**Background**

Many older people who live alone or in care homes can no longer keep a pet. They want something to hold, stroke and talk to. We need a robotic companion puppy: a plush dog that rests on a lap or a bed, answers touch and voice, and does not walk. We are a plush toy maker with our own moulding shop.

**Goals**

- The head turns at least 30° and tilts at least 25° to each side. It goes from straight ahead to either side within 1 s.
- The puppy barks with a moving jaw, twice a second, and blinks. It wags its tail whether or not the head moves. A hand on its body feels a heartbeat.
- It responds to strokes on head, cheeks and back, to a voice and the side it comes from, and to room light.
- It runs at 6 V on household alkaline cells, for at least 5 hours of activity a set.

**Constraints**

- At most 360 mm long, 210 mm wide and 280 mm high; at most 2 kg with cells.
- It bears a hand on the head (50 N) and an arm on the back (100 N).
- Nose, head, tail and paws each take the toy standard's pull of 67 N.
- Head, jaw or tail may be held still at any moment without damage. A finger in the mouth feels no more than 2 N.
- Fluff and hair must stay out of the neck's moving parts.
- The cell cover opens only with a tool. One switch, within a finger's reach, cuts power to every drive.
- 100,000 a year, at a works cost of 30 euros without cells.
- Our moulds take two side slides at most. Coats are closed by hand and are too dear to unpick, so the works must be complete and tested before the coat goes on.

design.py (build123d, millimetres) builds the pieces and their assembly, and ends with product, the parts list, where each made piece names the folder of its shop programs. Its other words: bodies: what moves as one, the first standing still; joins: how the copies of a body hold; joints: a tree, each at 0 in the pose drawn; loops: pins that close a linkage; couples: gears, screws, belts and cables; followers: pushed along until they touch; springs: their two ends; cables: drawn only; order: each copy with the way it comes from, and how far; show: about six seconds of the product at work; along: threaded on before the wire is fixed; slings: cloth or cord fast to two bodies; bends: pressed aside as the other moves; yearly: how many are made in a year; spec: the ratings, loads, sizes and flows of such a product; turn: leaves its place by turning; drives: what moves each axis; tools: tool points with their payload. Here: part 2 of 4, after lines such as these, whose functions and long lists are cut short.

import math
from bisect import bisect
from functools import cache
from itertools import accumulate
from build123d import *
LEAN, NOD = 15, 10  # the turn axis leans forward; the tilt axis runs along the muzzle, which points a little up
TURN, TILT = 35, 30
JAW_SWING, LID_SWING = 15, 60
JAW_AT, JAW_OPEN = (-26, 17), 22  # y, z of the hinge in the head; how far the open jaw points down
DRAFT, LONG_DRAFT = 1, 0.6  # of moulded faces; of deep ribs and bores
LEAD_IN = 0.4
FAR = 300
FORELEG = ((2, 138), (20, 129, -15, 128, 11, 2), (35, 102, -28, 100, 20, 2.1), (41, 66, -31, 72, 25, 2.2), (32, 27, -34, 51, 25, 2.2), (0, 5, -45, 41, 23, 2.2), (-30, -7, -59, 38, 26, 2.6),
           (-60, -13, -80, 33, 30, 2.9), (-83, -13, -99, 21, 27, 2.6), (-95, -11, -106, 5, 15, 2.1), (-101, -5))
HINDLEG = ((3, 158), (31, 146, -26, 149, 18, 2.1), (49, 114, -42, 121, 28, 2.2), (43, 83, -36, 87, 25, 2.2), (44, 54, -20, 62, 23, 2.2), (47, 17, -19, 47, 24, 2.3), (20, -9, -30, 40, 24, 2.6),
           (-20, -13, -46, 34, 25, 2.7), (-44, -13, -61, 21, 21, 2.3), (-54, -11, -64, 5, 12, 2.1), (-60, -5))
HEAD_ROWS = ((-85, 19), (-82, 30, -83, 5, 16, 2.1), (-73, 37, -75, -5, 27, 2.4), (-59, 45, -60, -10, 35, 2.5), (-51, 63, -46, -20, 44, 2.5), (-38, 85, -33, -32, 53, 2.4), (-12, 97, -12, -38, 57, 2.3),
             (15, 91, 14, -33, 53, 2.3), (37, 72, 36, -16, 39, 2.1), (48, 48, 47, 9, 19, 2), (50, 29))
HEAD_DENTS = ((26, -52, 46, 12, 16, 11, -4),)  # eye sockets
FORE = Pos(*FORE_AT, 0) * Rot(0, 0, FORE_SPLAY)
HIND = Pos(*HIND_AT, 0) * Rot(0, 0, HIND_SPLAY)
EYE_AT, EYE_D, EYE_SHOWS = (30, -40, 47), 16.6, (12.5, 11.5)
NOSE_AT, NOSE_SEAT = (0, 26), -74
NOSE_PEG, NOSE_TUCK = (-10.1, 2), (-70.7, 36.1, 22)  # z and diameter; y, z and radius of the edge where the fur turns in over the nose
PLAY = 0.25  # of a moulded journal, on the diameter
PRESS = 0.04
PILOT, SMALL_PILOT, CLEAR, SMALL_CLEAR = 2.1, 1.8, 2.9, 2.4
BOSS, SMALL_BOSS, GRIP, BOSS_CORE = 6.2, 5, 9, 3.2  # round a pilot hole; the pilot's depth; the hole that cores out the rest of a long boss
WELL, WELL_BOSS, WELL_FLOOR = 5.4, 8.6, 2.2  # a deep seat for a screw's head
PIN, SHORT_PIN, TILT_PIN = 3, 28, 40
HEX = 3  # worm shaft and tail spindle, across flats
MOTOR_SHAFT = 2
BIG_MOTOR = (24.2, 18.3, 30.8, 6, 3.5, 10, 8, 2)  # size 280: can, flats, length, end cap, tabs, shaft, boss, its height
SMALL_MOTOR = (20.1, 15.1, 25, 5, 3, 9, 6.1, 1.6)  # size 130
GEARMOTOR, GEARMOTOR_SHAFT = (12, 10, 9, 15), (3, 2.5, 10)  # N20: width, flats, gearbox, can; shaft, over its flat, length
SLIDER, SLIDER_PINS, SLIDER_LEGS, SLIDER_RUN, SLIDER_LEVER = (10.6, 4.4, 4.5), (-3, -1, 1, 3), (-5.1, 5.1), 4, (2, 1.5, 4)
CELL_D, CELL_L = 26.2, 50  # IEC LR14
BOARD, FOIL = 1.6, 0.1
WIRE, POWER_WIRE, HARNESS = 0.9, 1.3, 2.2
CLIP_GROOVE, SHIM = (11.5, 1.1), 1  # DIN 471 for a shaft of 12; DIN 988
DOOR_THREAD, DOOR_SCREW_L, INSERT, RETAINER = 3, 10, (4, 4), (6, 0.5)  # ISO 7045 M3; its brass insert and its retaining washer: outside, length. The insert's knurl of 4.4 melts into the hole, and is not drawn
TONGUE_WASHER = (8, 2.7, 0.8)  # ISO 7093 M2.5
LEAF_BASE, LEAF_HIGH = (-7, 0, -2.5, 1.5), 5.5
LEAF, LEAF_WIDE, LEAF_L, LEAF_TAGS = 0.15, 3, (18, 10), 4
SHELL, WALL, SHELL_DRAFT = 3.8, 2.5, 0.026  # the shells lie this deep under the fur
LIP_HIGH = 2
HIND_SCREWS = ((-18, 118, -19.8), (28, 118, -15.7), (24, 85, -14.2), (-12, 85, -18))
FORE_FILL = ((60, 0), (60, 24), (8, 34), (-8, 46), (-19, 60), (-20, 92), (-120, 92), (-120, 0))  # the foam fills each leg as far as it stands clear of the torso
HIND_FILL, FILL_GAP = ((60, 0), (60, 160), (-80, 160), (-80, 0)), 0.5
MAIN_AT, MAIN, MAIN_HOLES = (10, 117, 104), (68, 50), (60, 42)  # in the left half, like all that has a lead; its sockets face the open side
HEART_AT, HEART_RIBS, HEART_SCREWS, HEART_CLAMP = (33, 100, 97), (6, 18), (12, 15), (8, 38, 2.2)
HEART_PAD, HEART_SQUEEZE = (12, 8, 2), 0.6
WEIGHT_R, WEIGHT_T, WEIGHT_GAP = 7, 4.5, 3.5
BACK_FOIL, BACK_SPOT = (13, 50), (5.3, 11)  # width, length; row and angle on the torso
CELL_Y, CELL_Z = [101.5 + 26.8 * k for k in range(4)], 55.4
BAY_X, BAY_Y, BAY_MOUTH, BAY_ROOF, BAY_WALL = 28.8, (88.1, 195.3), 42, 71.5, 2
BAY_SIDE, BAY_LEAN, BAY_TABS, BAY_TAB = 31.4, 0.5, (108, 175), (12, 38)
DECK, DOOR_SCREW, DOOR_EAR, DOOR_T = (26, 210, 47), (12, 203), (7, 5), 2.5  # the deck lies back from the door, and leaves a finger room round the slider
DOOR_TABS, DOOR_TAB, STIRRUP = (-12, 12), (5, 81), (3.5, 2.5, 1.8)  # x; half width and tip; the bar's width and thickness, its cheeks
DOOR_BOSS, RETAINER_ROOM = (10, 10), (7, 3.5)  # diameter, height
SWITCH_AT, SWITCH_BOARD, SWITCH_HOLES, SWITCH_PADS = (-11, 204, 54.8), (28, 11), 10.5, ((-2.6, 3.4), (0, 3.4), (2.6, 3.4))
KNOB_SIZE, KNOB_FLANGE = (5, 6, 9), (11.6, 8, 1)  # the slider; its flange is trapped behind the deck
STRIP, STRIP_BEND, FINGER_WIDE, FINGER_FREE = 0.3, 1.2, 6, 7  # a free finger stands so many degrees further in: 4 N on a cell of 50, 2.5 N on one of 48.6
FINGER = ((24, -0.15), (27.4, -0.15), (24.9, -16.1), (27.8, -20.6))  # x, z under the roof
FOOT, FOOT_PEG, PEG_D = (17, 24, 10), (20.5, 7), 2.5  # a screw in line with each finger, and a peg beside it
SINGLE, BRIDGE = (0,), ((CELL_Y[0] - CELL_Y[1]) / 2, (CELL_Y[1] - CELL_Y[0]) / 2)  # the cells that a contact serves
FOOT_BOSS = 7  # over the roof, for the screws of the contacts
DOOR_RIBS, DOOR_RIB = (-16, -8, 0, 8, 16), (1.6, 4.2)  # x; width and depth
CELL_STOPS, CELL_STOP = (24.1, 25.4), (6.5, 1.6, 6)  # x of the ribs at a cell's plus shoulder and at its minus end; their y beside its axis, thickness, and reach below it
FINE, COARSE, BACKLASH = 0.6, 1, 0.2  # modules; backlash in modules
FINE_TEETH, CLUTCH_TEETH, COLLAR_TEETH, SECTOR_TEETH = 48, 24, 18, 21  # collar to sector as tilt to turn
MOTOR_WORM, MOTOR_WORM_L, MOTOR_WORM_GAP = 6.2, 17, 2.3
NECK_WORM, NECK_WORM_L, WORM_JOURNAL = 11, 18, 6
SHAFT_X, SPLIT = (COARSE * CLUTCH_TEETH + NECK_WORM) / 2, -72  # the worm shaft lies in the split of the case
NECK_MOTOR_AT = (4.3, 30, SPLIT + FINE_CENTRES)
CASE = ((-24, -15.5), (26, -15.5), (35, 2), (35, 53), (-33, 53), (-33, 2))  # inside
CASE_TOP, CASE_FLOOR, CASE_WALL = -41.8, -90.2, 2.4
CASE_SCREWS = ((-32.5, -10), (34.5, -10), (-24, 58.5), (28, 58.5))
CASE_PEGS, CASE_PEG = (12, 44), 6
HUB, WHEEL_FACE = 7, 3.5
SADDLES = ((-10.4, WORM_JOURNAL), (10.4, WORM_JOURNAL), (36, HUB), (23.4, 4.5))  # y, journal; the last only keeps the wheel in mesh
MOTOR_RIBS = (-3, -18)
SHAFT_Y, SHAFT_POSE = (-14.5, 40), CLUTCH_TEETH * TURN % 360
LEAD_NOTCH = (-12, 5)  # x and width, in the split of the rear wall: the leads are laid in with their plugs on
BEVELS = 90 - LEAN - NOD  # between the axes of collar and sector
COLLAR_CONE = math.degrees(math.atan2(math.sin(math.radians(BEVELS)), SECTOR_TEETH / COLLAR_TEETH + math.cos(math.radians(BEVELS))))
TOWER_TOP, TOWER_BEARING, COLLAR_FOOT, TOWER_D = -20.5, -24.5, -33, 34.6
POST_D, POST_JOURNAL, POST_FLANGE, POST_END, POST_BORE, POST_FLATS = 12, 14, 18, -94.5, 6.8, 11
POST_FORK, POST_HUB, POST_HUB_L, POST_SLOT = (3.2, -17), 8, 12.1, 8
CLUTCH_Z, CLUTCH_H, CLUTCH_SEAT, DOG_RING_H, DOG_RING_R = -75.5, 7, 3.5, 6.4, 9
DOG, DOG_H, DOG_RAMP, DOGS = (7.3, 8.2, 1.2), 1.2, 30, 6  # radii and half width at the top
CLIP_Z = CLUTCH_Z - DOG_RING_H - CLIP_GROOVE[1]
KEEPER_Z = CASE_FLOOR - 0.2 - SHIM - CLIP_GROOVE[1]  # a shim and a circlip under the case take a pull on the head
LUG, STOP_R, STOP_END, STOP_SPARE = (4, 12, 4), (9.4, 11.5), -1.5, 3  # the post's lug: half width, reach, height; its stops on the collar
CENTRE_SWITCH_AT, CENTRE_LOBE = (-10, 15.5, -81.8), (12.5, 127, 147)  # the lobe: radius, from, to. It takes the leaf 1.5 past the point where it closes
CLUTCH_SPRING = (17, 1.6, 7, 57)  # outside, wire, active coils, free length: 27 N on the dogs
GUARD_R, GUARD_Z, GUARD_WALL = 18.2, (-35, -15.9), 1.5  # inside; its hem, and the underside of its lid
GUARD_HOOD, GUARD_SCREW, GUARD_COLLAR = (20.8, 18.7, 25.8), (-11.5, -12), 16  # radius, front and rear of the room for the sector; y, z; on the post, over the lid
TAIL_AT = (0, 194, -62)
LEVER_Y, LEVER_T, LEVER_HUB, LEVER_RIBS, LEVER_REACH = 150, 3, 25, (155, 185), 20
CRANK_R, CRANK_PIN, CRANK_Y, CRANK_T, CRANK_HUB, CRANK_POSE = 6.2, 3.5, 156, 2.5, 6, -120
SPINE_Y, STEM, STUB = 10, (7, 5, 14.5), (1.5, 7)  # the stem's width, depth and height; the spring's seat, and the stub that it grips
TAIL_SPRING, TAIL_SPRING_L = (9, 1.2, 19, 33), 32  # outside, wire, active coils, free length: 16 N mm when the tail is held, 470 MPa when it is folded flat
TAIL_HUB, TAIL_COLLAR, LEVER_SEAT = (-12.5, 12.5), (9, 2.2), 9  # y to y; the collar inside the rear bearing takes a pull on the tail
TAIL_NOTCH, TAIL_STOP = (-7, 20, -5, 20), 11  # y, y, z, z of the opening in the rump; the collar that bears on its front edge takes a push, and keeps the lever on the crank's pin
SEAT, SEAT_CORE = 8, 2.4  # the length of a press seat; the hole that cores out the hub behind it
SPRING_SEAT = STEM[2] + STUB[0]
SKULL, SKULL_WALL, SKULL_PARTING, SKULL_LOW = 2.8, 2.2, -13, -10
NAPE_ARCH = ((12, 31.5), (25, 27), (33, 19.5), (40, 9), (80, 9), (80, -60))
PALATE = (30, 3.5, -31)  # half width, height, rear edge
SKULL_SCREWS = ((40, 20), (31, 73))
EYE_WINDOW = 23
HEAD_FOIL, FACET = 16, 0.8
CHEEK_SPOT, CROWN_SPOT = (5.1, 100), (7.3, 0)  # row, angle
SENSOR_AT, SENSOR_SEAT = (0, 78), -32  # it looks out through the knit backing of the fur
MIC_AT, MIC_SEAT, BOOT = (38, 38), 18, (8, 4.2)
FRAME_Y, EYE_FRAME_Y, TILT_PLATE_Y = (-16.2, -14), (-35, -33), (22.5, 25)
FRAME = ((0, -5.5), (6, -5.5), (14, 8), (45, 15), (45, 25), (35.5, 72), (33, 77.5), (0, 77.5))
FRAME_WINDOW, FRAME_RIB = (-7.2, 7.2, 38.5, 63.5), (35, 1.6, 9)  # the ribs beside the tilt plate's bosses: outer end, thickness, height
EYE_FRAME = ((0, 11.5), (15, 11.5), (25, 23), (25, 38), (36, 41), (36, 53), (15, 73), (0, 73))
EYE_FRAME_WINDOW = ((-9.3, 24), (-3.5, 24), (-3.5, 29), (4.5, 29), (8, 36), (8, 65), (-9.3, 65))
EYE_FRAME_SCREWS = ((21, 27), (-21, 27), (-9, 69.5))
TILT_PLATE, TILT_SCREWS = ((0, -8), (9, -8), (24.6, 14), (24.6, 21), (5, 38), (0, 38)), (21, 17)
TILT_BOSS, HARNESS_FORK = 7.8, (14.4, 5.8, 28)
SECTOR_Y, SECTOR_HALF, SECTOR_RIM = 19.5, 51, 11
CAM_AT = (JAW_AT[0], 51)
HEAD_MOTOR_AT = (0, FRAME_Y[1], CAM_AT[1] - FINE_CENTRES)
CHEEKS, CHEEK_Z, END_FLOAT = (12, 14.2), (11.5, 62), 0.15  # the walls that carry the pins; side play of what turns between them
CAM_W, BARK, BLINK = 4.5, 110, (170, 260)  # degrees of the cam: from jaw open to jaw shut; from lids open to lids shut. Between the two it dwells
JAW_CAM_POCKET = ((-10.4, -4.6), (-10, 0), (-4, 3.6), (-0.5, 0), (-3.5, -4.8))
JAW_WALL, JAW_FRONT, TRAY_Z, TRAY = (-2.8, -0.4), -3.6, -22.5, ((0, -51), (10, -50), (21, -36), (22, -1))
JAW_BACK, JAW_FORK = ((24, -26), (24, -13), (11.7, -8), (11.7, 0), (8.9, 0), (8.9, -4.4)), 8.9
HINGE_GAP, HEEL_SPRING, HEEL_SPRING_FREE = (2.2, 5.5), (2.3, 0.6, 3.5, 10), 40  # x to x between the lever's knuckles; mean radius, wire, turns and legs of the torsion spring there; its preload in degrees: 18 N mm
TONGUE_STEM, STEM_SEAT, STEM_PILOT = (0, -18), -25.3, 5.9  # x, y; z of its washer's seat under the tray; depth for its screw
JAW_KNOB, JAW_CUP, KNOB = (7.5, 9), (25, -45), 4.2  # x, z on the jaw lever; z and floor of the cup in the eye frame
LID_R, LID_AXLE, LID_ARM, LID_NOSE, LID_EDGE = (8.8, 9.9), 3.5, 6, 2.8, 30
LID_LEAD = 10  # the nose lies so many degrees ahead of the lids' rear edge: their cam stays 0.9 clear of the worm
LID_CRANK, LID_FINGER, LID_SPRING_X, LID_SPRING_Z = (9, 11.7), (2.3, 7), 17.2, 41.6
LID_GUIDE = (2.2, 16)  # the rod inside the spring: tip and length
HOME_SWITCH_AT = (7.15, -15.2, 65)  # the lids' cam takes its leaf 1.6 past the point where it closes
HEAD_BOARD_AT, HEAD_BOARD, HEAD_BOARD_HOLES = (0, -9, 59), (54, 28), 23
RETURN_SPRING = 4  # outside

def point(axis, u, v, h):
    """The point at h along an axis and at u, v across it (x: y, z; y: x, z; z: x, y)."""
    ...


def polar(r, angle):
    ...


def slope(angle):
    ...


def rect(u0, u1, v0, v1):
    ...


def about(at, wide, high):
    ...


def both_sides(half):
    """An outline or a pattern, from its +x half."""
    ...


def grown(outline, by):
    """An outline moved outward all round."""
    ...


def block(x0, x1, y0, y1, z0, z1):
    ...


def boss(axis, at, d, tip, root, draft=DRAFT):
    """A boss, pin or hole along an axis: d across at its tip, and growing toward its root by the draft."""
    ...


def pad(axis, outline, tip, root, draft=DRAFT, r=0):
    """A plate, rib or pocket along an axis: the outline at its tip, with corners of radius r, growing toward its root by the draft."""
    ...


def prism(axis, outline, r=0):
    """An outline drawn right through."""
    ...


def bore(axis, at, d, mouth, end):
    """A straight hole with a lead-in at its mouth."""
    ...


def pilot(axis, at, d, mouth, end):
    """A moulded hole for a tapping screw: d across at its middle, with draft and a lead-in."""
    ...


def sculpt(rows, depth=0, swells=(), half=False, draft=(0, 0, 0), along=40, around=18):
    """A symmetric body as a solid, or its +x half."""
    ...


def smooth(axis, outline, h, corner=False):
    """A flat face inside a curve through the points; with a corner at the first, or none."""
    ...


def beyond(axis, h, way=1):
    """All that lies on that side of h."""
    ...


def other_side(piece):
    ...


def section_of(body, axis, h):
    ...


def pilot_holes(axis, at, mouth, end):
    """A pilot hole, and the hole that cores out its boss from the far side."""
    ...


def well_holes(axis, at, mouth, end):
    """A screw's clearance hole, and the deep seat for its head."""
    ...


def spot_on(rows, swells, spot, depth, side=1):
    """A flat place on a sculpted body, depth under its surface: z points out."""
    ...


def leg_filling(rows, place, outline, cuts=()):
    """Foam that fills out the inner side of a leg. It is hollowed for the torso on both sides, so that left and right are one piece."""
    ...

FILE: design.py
def make_fore_paw_filling():
    return leg_filling(FORELEG, FORE, FORE_FILL)


def make_hind_paw_filling():
    return leg_filling(HINDLEG, HIND, HIND_FILL, [pad("x", grown([s[:2] for s in HIND_SCREWS], 5.5), 0, side * 40, 2, r=5) for side in (1, -1)])


def make_heartbeat_clamp():
    wide, long, thick = HEART_CLAMP
    with BuildPart() as clamp:
        with BuildSketch():
            SlotOverall(long, wide)
            with GridLocations(2 * HEART_SCREWS[1], 0, 2, 1):
                Circle(CLEAR / 2, mode=Mode.SUBTRACT)
        extrude(amount=thick)
        add(pad("z", about((0, 0), 20, 1.6), thick + 2.5, thick))  # stiffening rib
    return clamp.part


def make_heartbeat_pad():
    with BuildPart() as foam:
        with BuildSketch():
            RectangleRounded(*HEART_PAD[:2], 1)
        extrude(amount=-HEART_PAD[2])
    return foam.part


def make_heartbeat_weight():
    with BuildPart() as weight:
        add(boss("z", (0, 0), 2 * WEIGHT_R, 0, WEIGHT_T) & pad("z", rect(0, FAR, -FAR, FAR), 0, WEIGHT_T))
        add(boss("z", (0, 0), 5, 0, WEIGHT_T))
        add(bore("z", (0, 0), MOTOR_SHAFT, 0, WEIGHT_T), mode=Mode.SUBTRACT)  # the thin side of its hub is crimped onto the shaft
    return weight.part


def make_back_touch_foil():
    with BuildPart() as foil:
        with BuildSketch():
            RectangleRounded(*BACK_FOIL, 3)
        extrude(amount=FOIL)
    return foil.part


def make_head_touch_foil():
    with BuildPart() as foil:
        with BuildSketch():
            Circle(HEAD_FOIL / 2)
        extrude(amount=FOIL)
    return foil.part


def board(size, holes, d):
    with BuildPart() as laminate:
        with BuildSketch():
            RectangleRounded(*size, 2)
            for at, across in (*((at, d) for at in holes[0]), *holes[1:]):
                with Locations(at):
                    Circle(across / 2, mode=Mode.SUBTRACT)
        extrude(amount=BOARD)
    return laminate.part


def make_main_board():
    return board(MAIN, [about((0, 0), *MAIN_HOLES)], CLEAR)


def make_head_board():
    return board(HEAD_BOARD, [both_sides(((HEAD_BOARD_HOLES, 0),))], SMALL_CLEAR)


def make_switch_board():
    return board(SWITCH_BOARD, [both_sides(((SWITCH_HOLES, 0),)), *(((x, 0), 0.9) for x in SLIDER_PINS), *(((x, 0), 1.5) for x in SLIDER_LEGS)], SMALL_CLEAR)


# ================================================================ battery box
def contact_places():
    """The singles and the bridges, under the roof: x points at the end of the cells."""
    between = lambda k: (CELL_Y[k] + CELL_Y[k + 1]) / 2
    at = lambda y, turn: Pos(0, y, BAY_ROOF) * Rot(0, 0, turn)
    return [at(CELL_Y[0], 180), at(CELL_Y[3], 180)], [at(between(0), 0), at(between(1), 180), at(between(2), 0)]


def foot_holes(cells):
    return [(FOOT_PEG[0], y + aside) for y in cells for aside in (0, FOOT_PEG[1])]


def contact_holes():
    """The screw and the peg of each finger, in the box."""
    return [[tuple((place * Pos(*at)).position)[:2] for at in foot_holes((y,))] for cells, places in zip((SINGLE, BRIDGE), contact_places()) for place in places for y in cells]


def bay_body():
    """The outside of the box: its sides lean in toward the mouth, and its ends toward the roof."""
    lean, (front, rear) = BAY_LEAN, BAY_Y
    rims = ((rect(-BAY_SIDE, BAY_SIDE, front - BAY_WALL, rear + BAY_WALL), BAY_ROOF + BAY_WALL), (rect(lean - BAY_SIDE, BAY_SIDE - lean, front - BAY_WALL - lean, rear + BAY_WALL + lean), BAY_MOUTH))
    return Solid.make_loft([Wire.make_polygon([(*p, z) for p in rim]) for rim, z in rims], ruled=True)


def cell_stops():
    """Ribs at both ends of each cell: a knock drives it against them before its spring finger can take a set."""
    aside, thick, reach = CELL_STOP
    for k, y in enumerate(CELL_Y):
        plus = 1 if k % 2 else -1
        for side, x in zip((plus, -plus), CELL_STOPS):
            lead_in = prism("y", ((side * (x - 1), CELL_Z - reach + 3), (side * (x - 1), CELL_Z - reach - 1), (side * (x + 3), CELL_Z - reach - 1)))
            yield from (pad("z", rect(side * (x + 0.1), side * (BAY_X + 0.8), y + way * aside - thick / 2, y + way * aside + thick / 2), CELL_Z - reach, BAY_ROOF, 0.5).cut(lead_in) for way in (1, -1))


def make_battery_box():
    (half, end, deck), (x, y, z), door_low = DECK, SWITCH_AT, BAY_MOUTH - DOOR_T
    (bar, thick, cheek), (tab, tip), rear = STIRRUP, DOOR_TAB, BAY_Y[1] + BAY_WALL
    room, deep = RETAINER_ROOM
    with BuildPart() as box:
        add(bay_body())
        add([pad("z", rect(-BAY_X, BAY_X, *BAY_Y), BAY_ROOF, BAY_MOUTH, LONG_DRAFT), pad("z", rect(-40, 40, rear + 0.4, end), deck, BAY_MOUTH - 1)], mode=Mode.SUBTRACT)
        add(list(cell_stops()))
        add(block(-half, half, BAY_Y[1] + 1, end, deck, deck + BAY_WALL))
        for side in (1, -1):
            add(pad("z", rect(side * 10, side * 11.6, BAY_Y[0] - 0.5, BAY_Y[1] + 0.5), CELL_Z + 8, BAY_ROOF).cut(*(boss("x", (cell, CELL_Z), CELL_D + 0.2, -FAR, FAR, 0) for cell in CELL_Y)))  # cradle
            add([pad("z", rect(side * (BAY_SIDE - 1), side * BAY_TAB[1], at - BAY_TAB[0] / 2, at + BAY_TAB[0] / 2), BAY_ROOF, BAY_ROOF + BAY_WALL, 0) for at in BAY_TABS])
            add([pad("z", rect(at + side * (tab + 0.5), at + side * (tab + 0.5 + cheek), tip, BAY_Y[0] - 1.5), BAY_MOUTH + 8, door_low - 0.1 - thick).cut(block(-FAR, FAR, BAY_Y[0] - 3, FAR, 0, BAY_MOUTH)) for at in DOOR_TABS])
            add(boss("z", (x + side * SWITCH_HOLES, y), SMALL_BOSS, z, deck + BAY_WALL))
            add(pad("z", about((DOOR_SCREW[0] + side * 3.8, rear + 1), 1.6, 4), BAY_MOUTH + 20, deck + BAY_WALL))  # gussets for the door's boss
        add([block(at - tab - 1, at + tab + 1, tip, tip + bar, door_low - 0.1 - thick, door_low - 0.1) for at in DOOR_TABS])  # the stirrups for the door's tabs
        for screw, peg in contact_holes():
            add([boss("z", screw, SMALL_BOSS, BAY_ROOF + FOOT_BOSS, BAY_ROOF + BAY_WALL), boss("z", peg, PEG_D - 0.25, BAY_ROOF - 1.6, BAY_ROOF)])
            add(pilot("z", screw, SMALL_PILOT, BAY_ROOF, BAY_ROOF + FOOT_BOSS), mode=Mode.SUBTRACT)
        add([boss("z", DOOR_SCREW, DOOR_BOSS[0], BAY_MOUTH, deck), pad("z", about((DOOR_SCREW[0], rear + 1.5), room, 3), BAY_MOUTH, deck), boss("z", DOOR_SCREW, DOOR_BOSS[0] - 1.5, BAY_MOUTH + DOOR_BOSS[1], deck)])
        add([boss("z", DOOR_SCREW, room, BAY_MOUTH + deep, BAY_MOUTH), boss("z", DOOR_SCREW, INSERT[0], BAY_MOUTH, BAY_MOUTH + DOOR_BOSS[1], 0)], mode=Mode.SUBTRACT)
        add([pilot("z", (x + side * SWITCH_HOLES, y), SMALL_PILOT, z, deck) for side in (1, -1)], mode=Mode.SUBTRACT)
        add(pad("z", about((x, y), KNOB_SIZE[0] + SLIDER_RUN + 0.8, KNOB_SIZE[1] + 0.8), deck, deck + BAY_WALL), mode=Mode.SUBTRACT)  # the slider's slot
        add([boss("z", (-FOOT_PEG[0], CELL_Y[k] + FOOT_PEG[1]), 4, BAY_ROOF, BAY_ROOF + BAY_WALL, 0) for k in (0, 3)], mode=Mode.SUBTRACT)  # the leads are soldered to the contacts through these
    return box.part


def make_battery_door():
    """Two tabs and a captive screw hold it. Its ribs bear the cells to 85 g."""
    front, rear, (x, y) = BAY_Y[0] - BAY_WALL - BAY_LEAN, BAY_Y[1] + BAY_WALL + BAY_LEAN, DOOR_SCREW
    half, (tab, tip), (ear, over), (wide, deep), low = BAY_SIDE - BAY_LEAN, DOOR_TAB, DOOR_EAR, DOOR_RIB, BAY_MOUTH - DOOR_T
    tabs = [corner for at in DOOR_TABS for corner in ((at - tab, front), (at - tab, tip), (at + tab, tip), (at + tab, front))]
    with BuildPart() as door:
        add(pad("z", ((-half, front), *tabs, (half, front), (half, rear), (x + ear, rear), (x + ear, y + over), (x - ear, y + over), (x - ear, rear), (-half, rear)), low, BAY_MOUTH, 0, r=1.5))
        for k in range(3):  # ribs between the cells
            add(pad("z", about((0, (CELL_Y[k] + CELL_Y[k + 1]) / 2), 2 * BAY_X - 0.6, 1.6), BAY_MOUTH + 3, BAY_MOUTH))
        for at in DOOR_RIBS:  # two of them run on past the screw
            end = y + over if abs(at - x) < ear else rear
            add(pad("z", about((at, 0), wide, 2 * FAR), low - deep, low) & prism("x", ((front, low), (front + 12, low - deep), (end - 12, low - deep), (end, low))))
        add(boss("z", DOOR_SCREW, DOOR_THREAD + 0.4, 0, BAY_MOUTH, 0), mode=Mode.SUBTRACT)
    return door.part


def make_mode_slider():
    """A ribbed knob on the lever of the mode switch."""
    (long, wide, high), flange = KNOB_SIZE, KNOB_FLANGE[2]
    with BuildPart() as slider:
        add([pad("z", about((0, 0), *KNOB_FLANGE[:2]), flange, 0, 0, r=1), pad("z", about((0, 0), long, wide), high, flange, r=1)])
        add([boss("y", (x, high), 0.8, -wide, wide, 0) for x in (-0.9, 0.9)], mode=Mode.SUBTRACT)
        add([pad("z", about((0, 0), *(side - PRESS for side in SLIDER_LEVER[:2])), high - 2.5, 0, 0), pad("z", about((0, 0), *SLIDER_LEVER[:2]), LEAD_IN, 0, 45)], mode=Mode.SUBTRACT)
    return slider.part


def contact(cells):
    """A foot that is screwed to the roof of the box, with a spring finger for each cell."""
    start, end, spare = FOOT
    with BuildPart() as strip:
        with BuildSketch(Plane.XY.offset(-STRIP)):
            with Locations(((start + end) / 2, 0)):
                RectangleRounded(end - start, cells[-1] - cells[0] + 2 * spare, 1)
            with Locations(*foot_holes(cells)):
                Circle(PEG_D / 2, mode=Mode.SUBTRACT)
        extrude(amount=STRIP)
        for y in cells:
            with BuildSketch(Plane.XZ.offset(-y)):
                with BuildLine():
                    FilletPolyline(*FINGER, radius=STRIP_BEND + STRIP / 2)
                trace(line_width=STRIP)
            extrude(amount=FINGER_WIDE / 2, both=True)
    return strip.part


def make_end_contact():
    return contact(SINGLE)


def make_bridge_contact():
    return contact(BRIDGE)


# ================================================================ gears
def toothed(axis, module, teeth, h, cone=0, gap=0):
    """The outline of a wheel with 20 degree teeth at h along its axis, a gap at the angle gap. With a cone angle it is a bevel wheel's, whose apex is the origin."""
    lean = math.cos(math.radians(cone))
    pitch = module * teeth / lean / 2
    roll = lambda r: math.tan(a := math.acos(min(pitch * math.cos(math.radians(20)) / r, 1))) - a
    half = lambda r: math.degrees((math.pi / 2 - (BACKLASH / 2 if cone else BACKLASH)) * module / 2 / pitch + roll(pitch) - roll(r)) / lean
    radius = lambda r: abs(h) * math.tan(math.radians(cone) + math.atan((r - pitch) * slope(cone) / pitch)) if cone else r
    flank = lambda k, way: [point(axis, *polar(radius(r), gap + (k + 0.5) * 360 / teeth + way * half(r)), h) for r in (pitch - 1.25 * module, pitch, pitch + module)]
    edges = []
    for k in range(teeth):
        up, down = flank(k, -1), flank(k, 1)[::-1]
        edges += [Edge.make_three_point_arc(*up), Edge.make_line(up[-1], down[0]), Edge.make_three_point_arc(*down), Edge.make_line(down[-1], flank(k + 1, -1)[0])]
    return Wire(edges)


def spur(axis, module, teeth, start, end):
    """A worm's wheel. Its teeth are straight, and their backlash takes up the worm's lead angle"""
    return Solid.extrude(Face(toothed(axis, module, teeth, start)), point(axis, 0, 0, end - start))


def bevel(axis, teeth, cone, start, end, gap=0):
    return Solid.make_loft([toothed(axis, COARSE, teeth, h, cone, gap) for h in (start, end)], ruled=True)


def worm_grooves(module, pitch_d, start, end):
    """The turns of a right-hand groove along z; it passes +x at z = 0."""
    lead, r = math.pi * module, pitch_d / 2
    wide = lambda depth: lead / 4 + depth * module * slope(20)
    section = Face(Wire.make_polygon([(r + depth * module, 0, way * wide(depth)) for depth, way in ((-1.25, -1), (1.2, -1), (1.2, 1), (-1.25, 1))]))
    turn = Solid.sweep(section, Wire([Edge.make_helix(lead, lead, r)]), is_frenet=True)
    return [Pos(0, 0, k * lead) * turn for k in range(math.floor(start / lead) - 1, math.ceil(end / lead) + 1)]


def hexagon(across):
    return [polar(across / math.sqrt(3), 60 * k) for k in range(6)]


def hex_bore(axis, mouth, end):
    """A press seat for the hexagon bar, with a lead-in."""
    return pad(axis, hexagon(HEX - PRESS), mouth, end, 0).fuse(pad(axis, hexagon(HEX - PRESS), mouth + math.copysign(LEAD_IN, end - mouth), mouth, 45))


def make_motor_worm():
    tip, root = MOTOR_WORM / 2 + FINE, MOTOR_WORM / 2 - 1.25 * FINE
    with BuildPart() as worm:
        with BuildSketch(Plane.XZ):
            Polygon((0, 0), (root - 0.1, 0), (tip, 1), (tip, MOTOR_WORM_L - 1), (root - 0.1, MOTOR_WORM_L), (0, MOTOR_WORM_L), align=None)
        revolve(axis=Axis.Z)
        for groove in worm_grooves(FINE, MOTOR_WORM, 0, MOTOR_WORM_L):
            add(groove, mode=Mode.SUBTRACT)
        add(bore("z", (0, 0), MOTOR_SHAFT - PRESS, 0, MOTOR_WORM_L), mode=Mode.SUBTRACT)
    return worm.part


def make_neck_worm():
    tip, root, half, end = NECK_WORM / 2 + COARSE, NECK_WORM / 2 - 1.25 * COARSE, NECK_WORM_L / 2, SADDLES[1][0] + 2
    with BuildPart() as worm:
        with BuildSketch(Plane.XZ):
            Polygon((0, -half), (root - 0.1, -half), (tip, 1 - half), (tip, half - 1), (root - 0.1, half), (0, half), align=None)
        revolve(axis=Axis.Z)
        for groove in worm_grooves(COARSE, NECK_WORM, -half, half):
            add(groove, mode=Mode.SUBTRACT)
        Cylinder(WORM_JOURNAL / 2, 2 * end)
        add(hex_bore("z", end, -end), mode=Mode.SUBTRACT)
    return worm.part


def make_shaft_wheel():
    half, hub = WHEEL_FACE / 2, (SADDLES[2][0] + 2 - NECK_MOTOR_AT[1], -5)
    with BuildPart() as wheel:
        add(spur("y", FINE, FINE_TEETH, -half, half))
        add([boss("y", (0, 0), 23, way * 1, way * half, 20) for way in (1, -1)], mode=Mode.SUBTRACT)  # the web is thinner than the rim
        add([*(boss("y", (0, 0), HUB - 0.1, end, 0, LONG_DRAFT) for end in hub), boss("y", (0, 0), HUB + 2, hub[0] - 3.6, 0)])
        add(hex_bore("y", *hub), mode=Mode.SUBTRACT)
    return wheel.part


def dogs(z, play=0):
    inner, outer, half = DOG
    return [Rot(0, 0, 360 * k / DOGS) * pad("z", grown(rect(inner, outer, -half, half), play), z + DOG_H + play, z, DOG_RAMP) for k in range(DOGS)]


def make_clutch_wheel():
    with BuildPart() as wheel:
        add(spur("z", COARSE, CLUTCH_TEETH, 0, CLUTCH_H))
        add(boss("z", (0, 0), CLUTCH_SPRING[0] + 0.4, CLUTCH_SEAT, CLUTCH_H), mode=Mode.SUBTRACT)
        add(boss("z", (0, 0), POST_D + 0.2, 0, CLUTCH_SEAT), mode=Mode.SUBTRACT)
        add(dogs(0, 0.02), mode=Mode.SUBTRACT)
    return wheel.part


def make_dog_ring():
    """Its dogs drive the post until the head is held; its cam presses the centre switch while the head looks to the left."""
    (lobe, start, end), low = CENTRE_LOBE, -DOG_RING_H
    cam = [polar(r, a) for r, a in ((7, start - 24), (DOG_RING_R - 0.2, start - 20), *((lobe, a) for a in range(start, end + 1, 5)), (DOG_RING_R - 0.2, end + 35), (7, end + 39))]
    with BuildPart() as ring:
        add(boss("z", (0, 0), 2 * DOG_RING_R, low, 0))
        add(pad("z", cam, low, 0))
        add(dogs(0))
        add(pad("z", [polar(r, a) for r, a in ((8.2, start - 9), (lobe - 1.5, start + 2), (lobe - 1.5, end), (8.2, end + 17), (8.2, end - 6))], -2, low, r=0.4), mode=Mode.SUBTRACT)  # cores out the cam
        add(boss("z", (0, 0), POST_D + 0.1, 0, low, LONG_DRAFT) & pad("z", about((0, 0), POST_FLATS + 0.1, 20), 0, low, LONG_DRAFT), mode=Mode.SUBTRACT)
    return ring.part


# ================================================================ neck
TILTED = Rot(-LEAN - NOD, 0, 0)  # the tilt axis in the post


def post_bore():
    return boss("z", (0, 0), POST_BORE, POST_FORK[1], POST_END, LONG_DRAFT)

def tilt_slots():
    """The seat of the tilt pin needs no slide: it is open to +x at its ends, and to -x in its middle."""
    slot = lambda side, y0, y1: TILTED * boss("y", (0, 0), PIN + 0.2, y0, y1, 0).fuse(pad("x", rect(y0, y1, -PIN / 2 - 0.1, PIN / 2 + 0.1), 0, side * 12, 0))
    return [slot(1, -20, -POST_SLOT), slot(1, POST_SLOT, 20)], slot(-1, -POST_SLOT, POST_SLOT)


def make_neck_post():
    r, journal, flange, groove = POST_D / 2, POST_JOURNAL / 2, POST_FLANGE / 2, CLIP_GROOVE[0] / 2
    seat, shoulder, lid = TOWER_TOP + 0.1, TOWER_BEARING - 0.2, GUARD_Z[1] + GUARD_WALL + 0.1
    grooves = [corner for z in (KEEPER_Z, CLIP_Z) for corner in ((r, z), (groove, z), (groove, z + CLIP_GROOVE[1]), (r, z + CLIP_GROOVE[1]))]
    with BuildPart() as post:
        with BuildSketch(Plane.XZ):
            Polygon((0, POST_END), (r - 0.5, POST_END), (r, POST_END + 0.5), *grooves, (r, shoulder), (journal, shoulder), (journal, seat), (flange, seat), (flange, seat + 2), (journal, seat + 2),
                    (journal, lid), (GUARD_COLLAR / 2, lid), (journal, lid + 2), (journal, 4), (0, 4), align=None)
        revolve(axis=Axis.Z)
        add(TILTED * beyond("z", 0), mode=Mode.SUBTRACT)
        for side in (1, -1):
            add(block(*sorted((side * POST_FLATS / 2, side * 10)), -10, 10, POST_END, CLUTCH_Z), mode=Mode.SUBTRACT)  # flats for the dog ring
            add(pad("x", rect(-POST_FORK[0], POST_FORK[0], POST_FORK[1], 10), 0, side * 10), mode=Mode.SUBTRACT)  # the harness comes out here
        add([TILTED * boss("y", (0, 0), POST_HUB, -POST_HUB_L, POST_HUB_L, 0), block(-LUG[0], LUG[0], -LUG[1], -5, seat, seat + LUG[2])])  # the hub, and the lug that runs between the stops
        add([post_bore(), *tilt_slots()[0], tilt_slots()[1]], mode=Mode.SUBTRACT)
    return post.part


def case_body(level, depth):
    """One half of the neck case, from the split to its top or floor, depth under its outside."""
    return pad("z", grown(CASE, CASE_WALL - depth), SPLIT, level + math.copysign(depth, SPLIT - level), -DRAFT, r=4.5 - depth)


def tower_room(depth):
    """The hollow of the tower; depth 1 is the middle of its wall."""
    wide, knee = TOWER_D - 5.2 + 2 * depth, COLLAR_FOOT - 2.5
    return boss("z", (0, 0), wide, knee, CASE_TOP - 3).fuse(Solid.make_cone(wide / 2, 9.6 + depth, TOWER_BEARING - knee, Plane((0, 0, knee))))


def case_half(level, ribs):
    """What both halves have: a wall and saddles for the worm shaft, with each half's own ribs."""
    saddles = [pad("z", rect(SHAFT_X - 5, 40, y - 1, y + 1), SPLIT, level) for y, _ in SADDLES]
    return case_body(level, 0).cut(case_body(level, CASE_WALL).cut(*saddles, *ribs))


def case_seats():
    return [*(boss("y", (SHAFT_X, SPLIT), d + PLAY, y - 2, y + 2, 0) for y, d in SADDLES), boss("y", (LEAD_NOTCH[0], SPLIT), LEAD_NOTCH[1], 50, 58, 0),
            *(boss("x", (y, SPLIT), CASE_PEG + 0.1, side * 31, side * 40, 0) for y in CASE_PEGS for side in (1, -1))]


def case_lip(play):
    rim = lambda depth: pad("z", grown(CASE, depth), SPLIT, SPLIT + 1.5 + play, 0, r=4.5 - CASE_WALL + depth)
    return rim(1.2 + play).cut(rim(-play))


def post_stops():
    """Two curved walls, which the post's lug meets end on. They are rooted in teeth of the collar that the sector doesn't reach."""
    top, root = TOWER_TOP + LUG[2], TOWER_BEARING
    wall = boss("z", (0, 0), 2 * STOP_R[1], top, root).cut(boss("z", (0, 0), 2 * STOP_R[0], root, top))
    return [wall & Rot(0, 0, way * (TURN + STOP_SPARE)) * pad("z", rect(way * LUG[0], way * 14, -14, STOP_END), top, root, 0) for way in (1, -1)]


def make_neck_case_top():
    x, y, z = NECK_MOTOR_AT
    can, flats, long, *_, collar, _ = BIG_MOTOR
    bed = boss("x", (y, z), can + 0.1, x - long, x, 0) & beyond("z", z + flats / 2, -1)
    cradle = [*(pad("z", about((rib, y), 1.8, can + 5), z, CASE_TOP).cut(bed) for rib in MOTOR_RIBS), pad("z", about((x - long - 1.1, y), 1.8, 10), z + 5, CASE_TOP),
              pad("z", about((x + 1.1, y), 1.8, 16), z, CASE_TOP).cut(boss("x", (y, z), collar + 0.1, x - 1, x + 3, 0))]
    with BuildPart() as case:
        add(case_half(CASE_TOP, cradle))
        add(boss("z", (0, 0), TOWER_D, COLLAR_FOOT, CASE_TOP - 1))
        add(bevel("z", COLLAR_TEETH, COLLAR_CONE, TOWER_TOP, COLLAR_FOOT) & boss("z", (0, 0), TOWER_D, COLLAR_FOOT, TOWER_TOP, -DRAFT))  # the fixed collar, on which the head's sector rolls
        add([tower_room(0), boss("z", (0, 0), POST_JOURNAL + PLAY, TOWER_TOP, TOWER_BEARING - 1, LONG_DRAFT)], mode=Mode.SUBTRACT)
        add([*post_stops(), *(boss("z", at, BOSS + 1.4, SPLIT + GRIP, SPLIT) for at in CASE_SCREWS)])
        add(pad("z", about((CENTRE_SWITCH_AT[0] - 0.5, CENTRE_SWITCH_AT[1] + 1), 3, 1.6), CENTRE_SWITCH_AT[2] + LEAF_HIGH + 0.05, CASE_TOP - 1, LONG_DRAFT))  # keeps the centre switch in its pocket
        add([case_lip(0.1), *case_seats(), *(pilot("z", at, PILOT, SPLIT, SPLIT + GRIP) for at in CASE_SCREWS)], mode=Mode.SUBTRACT)
    return case.part


def make_neck_case_bottom():
    x, y, z = CENTRE_SWITCH_AT
    floor, base = CASE_FLOOR + CASE_WALL, rect(x + LEAF_BASE[2], x + LEAF_BASE[3], y - LEAF_BASE[1], y - LEAF_BASE[0])
    with BuildPart() as case:
        add(case_half(CASE_FLOOR, [boss("z", (0, 0), POST_D + 4.4, CLIP_Z - 0.2, CASE_FLOOR)]))
        add([pad("z", about((rib, NECK_MOTOR_AT[1]), 1.8, 10), NECK_MOTOR_AT[2] - BIG_MOTOR[1] / 2, floor) for rib in MOTOR_RIBS])  # they hold the motor up in its cradle
        add(pad("z", grown(base, 1.5), z + 3, floor).cut(pad("z", grown(base, 0.05), z, z + 4), pad("z", grown(base, -0.8), floor, z), pad("z", about((x - 0.6, y), 2, 30), z, z + 4)))  # the centre switch's pocket
        gaps = [pad("z", about((LEAD_NOTCH[0], 54), LEAD_NOTCH[1], 8), SPLIT, SPLIT + 2), *(pad("z", about((0, y), 80, CASE_PEG + 0.1), SPLIT, SPLIT + 2) for y in CASE_PEGS)]  # in the lip
        add([*case_lip(0).cut(*gaps).solids(), *(boss("z", at, BOSS + 1.4, SPLIT - WELL_FLOOR, SPLIT) for at in CASE_SCREWS)])
        add([*case_seats(), *(boss("z", at, CLEAR, SPLIT - WELL_FLOOR, SPLIT, 0) for at in CASE_SCREWS), boss("z", (0, 0), POST_D + 0.2, CASE_FLOOR, CLIP_Z, LONG_DRAFT)], mode=Mode.SUBTRACT)
    return case.part


def guard_body(out):
    """The room inside the guard, grown by out: a drum round the collar, and a hood round the sector."""
    (hem, lid), (r, front, rear) = GUARD_Z, GUARD_HOOD
    drum = boss("z", (0, 0), 2 * (GUARD_R + out), hem - 5, lid + 5, 0) & pad("x", rect(-40, 40, hem - (not out), lid + out), 0, 40, -LONG_DRAFT)
    hood = boss("y", (0, 0), 2 * (r + out), 0, 40, 0) & pad("x", rect(front - out, rear + out, -40, 40), 0, 40, -LONG_DRAFT)
    return [drum, TILTED * hood & pad("x", rect(-40, 40, hem, lid + (out or 5)), 0, 40, -LONG_DRAFT)]


def guard_seat():
    """The hole for the post, with a key that enters its fork."""
    lid = GUARD_Z[1]
    return boss("z", (0, 0), POST_JOURNAL + 0.1, lid - 1, lid + 5, 0).cut(pad("x", about((0, lid), 2 * POST_FORK[0] - 0.2, 12), POST_JOURNAL / 2 - 1.5, 10, 0))


def guard_half(long, hole):
    """It turns with the post and covers collar, sector, lug and stops. The sector's slot is 7 wide."""
    with BuildPart() as half:
        add(guard_body(GUARD_WALL))
        add(guard_body(0), mode=Mode.SUBTRACT)
        add(boss("x", GUARD_SCREW, SMALL_BOSS + 0.6, long, 0))
        add([guard_seat(), hole], mode=Mode.SUBTRACT)
    return half.part


def make_neck_guard_left():
    return guard_half(SMALL_BOSS, pilot("x", GUARD_SCREW, SMALL_PILOT, 0, SMALL_BOSS))


def make_neck_guard_right():
    return other_side(guard_half(WELL_FLOOR, boss("x", GUARD_SCREW, SMALL_CLEAR, 0, WELL_FLOOR, 0)))


# ================================================================ tail
def hex_bar(long):
    with BuildPart() as bar:
        with BuildSketch(Plane.XZ):
            RegularPolygon(HEX / 2, 6, major_radius=False)
        extrude(amount=-long)
    return bar.part


SPINDLE_Y = (LEVER_Y + LEVER_HUB - LEVER_SEAT, TAIL_AT[1] + SPINE_Y)
SHAFT_L, SPINDLE_L = SHAFT_Y[1] - SHAFT_Y[0], SPINDLE_Y[1] - SPINDLE_Y[0]


def make_worm_shaft():
    return hex_bar(SHAFT_L)


def make_tail_spindle():
    return hex_bar(SPINDLE_L)


def make_tail_crank():
    """It is pressed on the gearmotor's D shaft, whose flat faces the pin."""
    d, flat, _ = GEARMOTOR_SHAFT
    with BuildPart() as crank:
        add(boss("y", (0, 0), 2 * CRANK_R + CRANK_PIN + 1.5, 0, CRANK_T, 0))
        add(boss("y", (0, 0), HUB - 0.1, -CRANK_HUB, 0, LONG_DRAFT))
        add(boss("y", (0, CRANK_R), CRANK_PIN, CRANK_Y - LEVER_Y, CRANK_T, LONG_DRAFT))
        add([boss("y", (0, 0), d - PRESS, -CRANK_HUB, CRANK_T, 0) & beyond("z", flat - (d + PRESS) / 2, -1), boss("y", (0, 0), d - 1, 1 - CRANK_HUB, -CRANK_HUB, 45)], mode=Mode.SUBTRACT)
    return crank.part


def make_tail_lever():
    with BuildPart() as lever:
        with BuildSketch(Plane.XZ):
            SlotCenterPoint((0, -(LEVER_REACH + CRANK_R) / 2), (0, 0), CRANK_PIN + 5)
            SlotCenterPoint((0, -LEVER_REACH), (0, -LEVER_REACH - CRANK_R - 0.3), CRANK_PIN + PLAY, mode=Mode.SUBTRACT)
        extrude(amount=-LEVER_T, taper=DRAFT)
        add(boss("y", (0, 0), HUB, LEVER_T, LEVER_HUB, -LONG_DRAFT))
        add([hex_bore("y", LEVER_HUB, LEVER_HUB - LEVER_SEAT), boss("y", (0, 0), SEAT_CORE, LEVER_HUB - LEVER_SEAT, 0)], mode=Mode.SUBTRACT)
    return lever.part


def tail_bore():
    return hex_bore("y", TAIL_HUB[0], SPINDLE_Y[1] - TAIL_AT[1])


def stub_core():
    return boss("z", (0, SPINE_Y), 3, STEM[2], SPRING_SEAT + STUB[1])


def make_tail_core():
    """The hub of the tail, with a collar on each side of the rear bearing, and the stub on which its spring is pressed."""
    (front, rear), (wide, deep, high), (outer, wire, *_) = TAIL_HUB, STEM, TAIL_SPRING
    stub, top, stop = outer - 2 * wire + 2 * PRESS, SPRING_SEAT + STUB[1], TAIL_NOTCH[0] + END_FLOAT
    with BuildPart() as core:
        add([boss("y", (0, 0), HUB, front, rear, 0), boss("y", (0, 0), TAIL_COLLAR[0], front, front + TAIL_COLLAR[1], 0)])
        for side in (1, -1):  # the outer collar, with draft on both faces
            add(boss("y", (0, 0), TAIL_STOP, front, rear, 0) & pad("x", rect(stop, stop + TAIL_COLLAR[1], -TAIL_STOP, TAIL_STOP), 0, side * TAIL_STOP, -DRAFT))
        add(pad("z", about((0, SPINE_Y), wide - 0.4, deep - 0.4), 0, high, 0, r=1.8))
        add([boss("z", (0, SPINE_Y), outer, high, SPRING_SEAT, 0), boss("z", (0, SPINE_Y), stub, SPRING_SEAT, top - 0.5, 0), boss("z", (0, SPINE_Y), stub - 1, top, top - 0.5, 45)])
        add([tail_bore(), stub_core()], mode=Mode.SUBTRACT)
    return core.part


def coil(outer, wire, long):
    """A ring, or the room that a fitted coil spring takes up."""
    with BuildPart() as spring:
        with BuildSketch():
            Circle(outer / 2)
            Circle(outer / 2 - wire, mode=Mode.SUBTRACT)
        extrude(amount=long)
    return spring.part


def make_tail_spring():
    """The spine of the tail: it bends aside when the tail is held or lain on."""
    return coil(*TAIL_SPRING[:2], TAIL_SPRING_L)


CLUTCH_SPRING_Z = (CLUTCH_Z + CLUTCH_SEAT, TOWER_BEARING - 0.2 - SHIM)


def make_clutch_spring():
    return coil(*CLUTCH_SPRING[:2], CLUTCH_SPRING_Z[1] - CLUTCH_SPRING_Z[0])


# ================================================================ head
def skull_body(way, depth):
    """The head, depth under the outside of the skull's front (-1) or rear (1) shell, with that shell's draft."""
    return sculpt(HEAD_ROWS, SKULL + depth, HEAD_DENTS, draft=(0, way * SHELL_DRAFT, SKULL_PARTING), along=48, around=32)


def skull_rim(depth):
    return section_of(skull_body(-1, depth), "y", SKULL_PARTING)


def skull_underside(way):
    """The front shell ends level; the rear one is arched over the neck."""
    if way < 0:
        return pad("y", rect(-80, 80, -60, SKULL_LOW - 1), SKULL_PARTING - 70, SKULL_PARTING + 3)
    return pad("y", both_sides(NAPE_ARCH), SKULL_PARTING + 70, SKULL_PARTING - 3, r=10)


def mouth_room(depth):
    half, high, rear = PALATE
    return pad("y", rect(-half - depth, half + depth, -60, high + depth), rear, -100, r=4 + depth)


def foil_spots():
    """On the left cheek, the right cheek and the crown."""
    return [spot_on(HEAD_ROWS, HEAD_DENTS, spot, lambda p: SKULL + SHELL_DRAFT * abs(p.Y - SKULL_PARTING) + FACET, side) for spot, side in ((CHEEK_SPOT, 1), (CHEEK_SPOT, -1), (CROWN_SPOT, 1))]


def facet(spot):
    """A flat for a touch foil, and the hole for its lead."""
    x, y, z = spot.position
    return [spot * boss("z", (0, 0), 2 * HEAD_FOIL, 0, 4, 0), boss("y", (x, z), 3, y - 9, y + 9, 0)]


def cheek_walls(low, high, tip, root):
    return [pad("y", rect(side * CHEEKS[0], side * (CHEEKS[1] - 0.3), low, high), tip, root, LONG_DRAFT) for side in (1, -1)]


def lid_slots():
    """The seats of the lids' axle are open upward, and ribs of the skull's front shell close them."""
    (_, y, z), d = EYE_AT, LID_AXLE + PLAY
    return boss("x", (y, z), d, -16, 16, 0).fuse(pad("z", about((0, y), 32, d), z, z + 60, 0))


def make_skull_front():
    eyes, screws = both_sides(((EYE_AT[0], EYE_AT[2]),)), both_sides(SKULL_SCREWS)
    ribs = [*(boss("y", at, BOSS, FRAME_Y[0], -70) for at in screws), boss("y", SENSOR_AT, 8, SENSOR_SEAT, -60),
            *cheek_walls(EYE_AT[2] + LID_AXLE / 2 + 0.4, EYE_AT[2] + 8, EYE_AT[1] + 2, -65)]  # these close the seats of the lids' axle
    with BuildPart() as skull:
        add(skull_body(-1, 0) & block(-FAR, FAR, NOSE_SEAT, SKULL_PARTING, -FAR, FAR))
        add(skull_body(-1, SKULL_WALL).cut(beyond("y", NOSE_SEAT + SKULL_WALL, -1), mouth_room(SKULL_WALL), *ribs), mode=Mode.SUBTRACT)
        extrude(skull_rim(1.15).cut(skull_rim(SKULL_WALL)), LIP_HIGH, dir=(0, 1, 0))
        add([mouth_room(0), skull_underside(-1)], mode=Mode.SUBTRACT)
        add([boss("y", at, EYE_WINDOW, EYE_FRAME_Y[1], -60) for at in eyes], mode=Mode.SUBTRACT)
        add([hole for at in screws for hole in pilot_holes("y", at, FRAME_Y[0], -70)], mode=Mode.SUBTRACT)
        add([boss("y", SENSOR_AT, 5.2, SENSOR_SEAT, -60, 0), boss("y", NOSE_AT, CLEAR, NOSE_SEAT, NOSE_SEAT + 3, 0), boss("y", (0, NOSE_AT[1] + NOSE_PEG[0]), NOSE_PEG[1] + 0.2, NOSE_SEAT, NOSE_SEAT + 3, 0)], mode=Mode.SUBTRACT)
        for spot in foil_spots()[:2]:
            add(facet(spot), mode=Mode.SUBTRACT)
    return skull.part


def make_skull_rear():
    screws, mics, mouth = both_sides(SKULL_SCREWS), both_sides((MIC_AT,)), MIC_SEAT - BOOT[1]
    ribs = [*(boss("y", at, WELL_BOSS, SKULL_PARTING, 60) for at in screws), *(boss("y", at, BOOT[0] + 3, mouth, 60) for at in mics)]
    with BuildPart() as skull:
        add(skull_body(1, 0) & beyond("y", SKULL_PARTING))
        add(skull_body(1, SKULL_WALL).cut(*ribs), mode=Mode.SUBTRACT)
        extrude(skull_rim(1).cut(skull_rim(SKULL_WALL + 0.3)), LIP_HIGH + 0.2, dir=(0, 1, 0), mode=Mode.SUBTRACT)
        add([boss("y", at, BOSS, FRAME_Y[1], SKULL_PARTING) for at in screws])  # they clamp the head frame
        add(skull_underside(1), mode=Mode.SUBTRACT)
        add([hole for at in screws for hole in well_holes("y", at, FRAME_Y[1], 60)], mode=Mode.SUBTRACT)
        add([hole for at in mics for hole in (boss("y", at, BOOT[0] - 0.15, MIC_SEAT, mouth, LONG_DRAFT), boss("y", at, 5, MIC_SEAT, 60))], mode=Mode.SUBTRACT)
        add(facet(foil_spots()[2]), mode=Mode.SUBTRACT)
    return skull.part


def pin_seats():
    return [boss("x", at, PIN + 0.2, -20, 20, 0) for at in (CAM_AT, JAW_AT)]


def home_pocket():
    """The seat of the home switch, with ways out for its leaves and its tags."""
    x, y, z = HOME_SWITCH_AT
    front, back = FRAME_Y[0], y - LEAF_BASE[2]
    leaves = lambda low, high: rect(x - (LEAF_HIGH + LEAF_WIDE) / 2 - 0.3, x - (LEAF_HIGH - LEAF_WIDE) / 2 + 0.3, low, high)
    return [pad("y", grown(rect(x - LEAF_HIGH, x, z, z - LEAF_BASE[0]), 0.05), back, front), pad("y", leaves(z - 3, z + 0.5), back + 2, front), pad("y", leaves(z + 1, FRAME[-1][1] + 1), back, front)]


def make_head_frame():
    front, rear = FRAME_Y
    can, flats = SMALL_MOTOR[:2]
    motor, (x, y, _), wall = (0, HEAD_MOTOR_AT[2]), HOME_SWITCH_AT, rear - front
    board_screws = both_sides(((HEAD_BOARD_HOLES, HEAD_BOARD_AT[2]),))
    with BuildPart() as frame:
        add(pad("y", both_sides(FRAME), front, rear, 0, r=3))
        add([*cheek_walls(*CHEEK_Z, CAM_AT[0], front), *(boss("y", at, BOSS - 0.4, EYE_FRAME_Y[1], front) for at in EYE_FRAME_SCREWS), boss("y", (LID_SPRING_X, LID_SPRING_Z), LID_GUIDE[0], front - LID_GUIDE[1], front)])
        add(pad("y", rect(x - LEAF_HIGH - wall, x + wall, FRAME_WINDOW[3] + 0.2, FRAME[-1][1] - 0.2), y - LEAF_BASE[2] + wall, rear))  # the plate runs on round the switch at its full thickness
        add(home_pocket(), mode=Mode.SUBTRACT)
        add([pad("y", rect(side * TILT_SCREWS[0], side * FRAME_RIB[0], TILT_SCREWS[1] - FRAME_RIB[1] / 2, TILT_SCREWS[1] + FRAME_RIB[1] / 2), rear + FRAME_RIB[2], rear) for side in (1, -1)])
        add(pad("y", about(motor, can + 3.2, flats + 3.2), rear + 14, rear, r=5).cut(boss("y", motor, can + 0.05, rear, rear + 15, LONG_DRAFT) & pad("y", about(motor, 30, flats + 0.05), rear, rear + 15, LONG_DRAFT)))  # the motor's sleeve
        add([boss("y", (0, 0), POST_HUB, -POST_HUB_L - 0.2, rear), *(boss("y", at, TILT_BOSS, TILT_PLATE_Y[0], rear) for at in both_sides((TILT_SCREWS,))), *(boss("y", at, SMALL_BOSS, HEAD_BOARD_AT[1], rear) for at in board_screws)])
        for fork in both_sides((HARNESS_FORK[::2],)):  # each holds a harness, so that its plug takes no pull
            add(pad("y", about(fork, 6.6, 1.8), HARNESS_FORK[1] + 4, rear).cut(pad("y", about(fork, HARNESS + 0.4, 4), HARNESS_FORK[1] - 2, HARNESS_FORK[1] + 5)))
        add([*pin_seats(), pad("y", rect(*FRAME_WINDOW), front, rear + 15), boss("y", motor, MOTOR_WORM + 2 * FINE + 0.6, front, rear, 0), bore("y", (0, 0), PIN + 0.05, -POST_HUB_L - 0.2, front)], mode=Mode.SUBTRACT)  # the motor goes in with its worm on
        add([*(boss("y", at, CLEAR, front, rear, 0) for at in both_sides(SKULL_SCREWS)), *(hole for at in EYE_FRAME_SCREWS for hole in pilot_holes("y", at, EYE_FRAME_Y[1], rear)),
             *(pilot("y", at, SMALL_PILOT, HEAD_BOARD_AT[1], front) for at in board_screws), *(hole for at in both_sides((TILT_SCREWS,)) for hole in pilot_holes("y", at, TILT_PLATE_Y[0], front))], mode=Mode.SUBTRACT)
    return frame.part


def make_eye_frame():
    front, rear = EYE_FRAME_Y
    cup, floor, (x, y, z) = (JAW_KNOB[0], JAW_CUP[0]), JAW_CUP[1], HOME_SWITCH_AT
    with BuildPart() as frame:
        add(pad("y", both_sides(EYE_FRAME), front, rear, 0, r=3))
        add([*cheek_walls(CHEEK_Z[0] + 0.5, CHEEK_Z[1], CAM_AT[0], rear), *cheek_walls(EYE_AT[2] - 4.5, EYE_AT[2] + LID_AXLE / 2, EYE_AT[1] - 4.5, front), boss("y", cup, 8, floor - 1.6, front)])
        add(boss("y", (x - LEAF_HIGH / 2, z + 4), 3.5, y - LEAF_BASE[3] - 0.05, rear))  # keeps the home switch in its pocket
        add([*pin_seats(), lid_slots(), pad("y", EYE_FRAME_WINDOW, front, rear, 0, r=1), boss("y", cup, RETURN_SPRING + 0.6, floor, rear, 2.5), boss("y", (LID_SPRING_X, LID_SPRING_Z), 5.6, front, rear, 0)], mode=Mode.SUBTRACT)
        add([*(boss("y", at, CLEAR, front, rear, 0) for at in EYE_FRAME_SCREWS), *(boss("y", at, SMALL_CLEAR, front, rear, 0) for at in both_sides(((EYE_AT[0], EYE_AT[2]),)))], mode=Mode.SUBTRACT)
    return frame.part


def make_tilt_plate():
    front, rear = TILT_PLATE_Y
    motor = (0, HEAD_MOTOR_AT[2])
    with BuildPart() as plate:
        add(bevel("y", SECTOR_TEETH, BEVELS - COLLAR_CONE, SECTOR_Y, rear, -90))
        add(pad("y", ((0, 0), polar(40, -90 - SECTOR_HALF), polar(40, -90 + SECTOR_HALF)), SECTOR_Y, rear), mode=Mode.INTERSECT)
        add(boss("y", (0, 0), 2 * SECTOR_RIM, front, SECTOR_Y), mode=Mode.SUBTRACT)
        add(pad("y", both_sides(TILT_PLATE), front, rear, 0, r=3))
        add([boss("y", (0, 0), POST_HUB, POST_HUB_L + 0.2, front), boss("y", motor, 6, HEAD_MOTOR_AT[1] + SMALL_MOTOR[2] + SMALL_MOTOR[4] / 2, front)])  # the hub, and the post that holds the motor in its sleeve
        add([bore("y", (0, 0), PIN - PRESS, POST_HUB_L + SEAT, 0), boss("y", (0, 0), PIN + 2 * LEAD_IN, POST_HUB_L + SEAT, rear), boss("y", motor, SEAT_CORE, 0, rear), *(boss("y", at, CLEAR, front, rear, 0) for at in both_sides((TILT_SCREWS,)))], mode=Mode.SUBTRACT)
    return plate.part


def eased(share):
    return (1 - math.cos(math.pi * min(max(share, 0), 1))) / 2


def jaw_track():
    """The cam that the flat jaw lever lies on, about the cam's axis."""
    def touch(cam):
        jaw = JAW_OPEN - JAW_SWING * eased(abs(cam) / BARK)
        return (CAM_AT[1] - JAW_AT[1]) * math.sin(math.radians(jaw)) - JAW_WALL[1], math.radians(180 + jaw - cam)

    points = []
    for cam in range(-BARK, 360 - BARK, 5):
        (high, angle), (h0, a0), (h1, a1) = touch(cam), touch(cam - 0.1), touch(cam + 0.1)
        at = complex(high, (h1 - h0) / (a1 - a0)) * complex(math.cos(angle), math.sin(angle))
        points.append((at.real, at.imag))
    return points


def lid_track(inset=0):
    """The cam that the nose of the lids lies on."""
    start, end = BLINK

    def nose(cam):
        shut = eased((cam - start) / (end - start)) - eased((cam - end) / (end - start))
        at = complex(*EYE_AT[1:]) - complex(*CAM_AT) + complex(*polar(LID_ARM, 90 - LID_EDGE - LID_LEAD + LID_SWING * shut))
        return at * complex(*polar(1, -cam))

    ways = [(nose(cam), nose(cam + 0.1) - nose(cam - 0.1)) for cam in range(0, 360, 5)]
    return [(p.real, p.imag) for p in (at - 1j * way / abs(way) * (LID_NOSE + inset) for at, way in ways)]


def make_cam_wheel():
    half, rim, pocket, end = WHEEL_FACE / 2, 1.8, CAM_W + 0.75, CHEEKS[0] - END_FLOAT
    with BuildPart() as wheel:
        add(spur("x", FINE, FINE_TEETH, -half, half))
        extrude(smooth("x", lid_track(), half), CAM_W, dir=(1, 0, 0))
        extrude(smooth("x", jaw_track(), -half), CAM_W, dir=(-1, 0, 0))
        extrude(smooth("x", lid_track(rim), half + CAM_W), pocket, dir=(-1, 0, 0), mode=Mode.SUBTRACT)
        add(pad("x", JAW_CAM_POCKET, pocket - half - CAM_W, -half - CAM_W, r=1), mode=Mode.SUBTRACT)
        add([boss("x", (0, 0), 6.4, side * end, 0) for side in (1, -1)])
        add([bore("x", (0, 0), PIN - PRESS, SEAT / 2, -SEAT / 2), *(boss("x", (0, 0), PIN + 2 * LEAD_IN, side * SEAT / 2, side * end) for side in (1, -1))], mode=Mode.SUBTRACT)
    return wheel.part


def make_jaw():
    """A torsion spring holds it against the heel of its lever, so it opens however the pup lies, and a hand can shut it at any time."""
    tip, rear, half, (r, wire, _, leg) = TRAY[0][1], JAW_WALL[1], CHEEKS[0] - END_FLOAT, HEEL_SPRING
    with BuildPart() as jaw:
        add(pad("y", both_sides(JAW_BACK), JAW_FRONT, rear, 0, r=0.8))
        add(pad("z", both_sides(TRAY), TRAY_Z - 4, TRAY_Z + 1, 0) & prism("x", ((tip, TRAY_Z - 0.5), (rear, TRAY_Z + 0.05), (rear, TRAY_Z - 3.4), (tip, TRAY_Z - 2.1))))
        add([boss("x", (0, 0), HUB + 0.6, side * JAW_FORK, side * half, 0) for side in (1, -1)])
        add([bore("x", (0, 0), PIN + PLAY, half, -half), stem_hole()], mode=Mode.SUBTRACT)
        add(pad("y", about((HINGE_GAP[1] - wire / 2, -leg / 2), 3, leg + 2), wire / 2 - r, JAW_FRONT), mode=Mode.SUBTRACT)  # the spring's front leg lies here
    return jaw.part


def stem_hole():
    """For the tongue's stem, with a flat seat for its washer."""
    return boss("z", TONGUE_STEM, SMALL_BOSS + 0.3, TRAY_Z, STEM_SEAT).fuse(boss("z", TONGUE_STEM, TONGUE_WASHER[0] + 0.6, STEM_SEAT, -60))
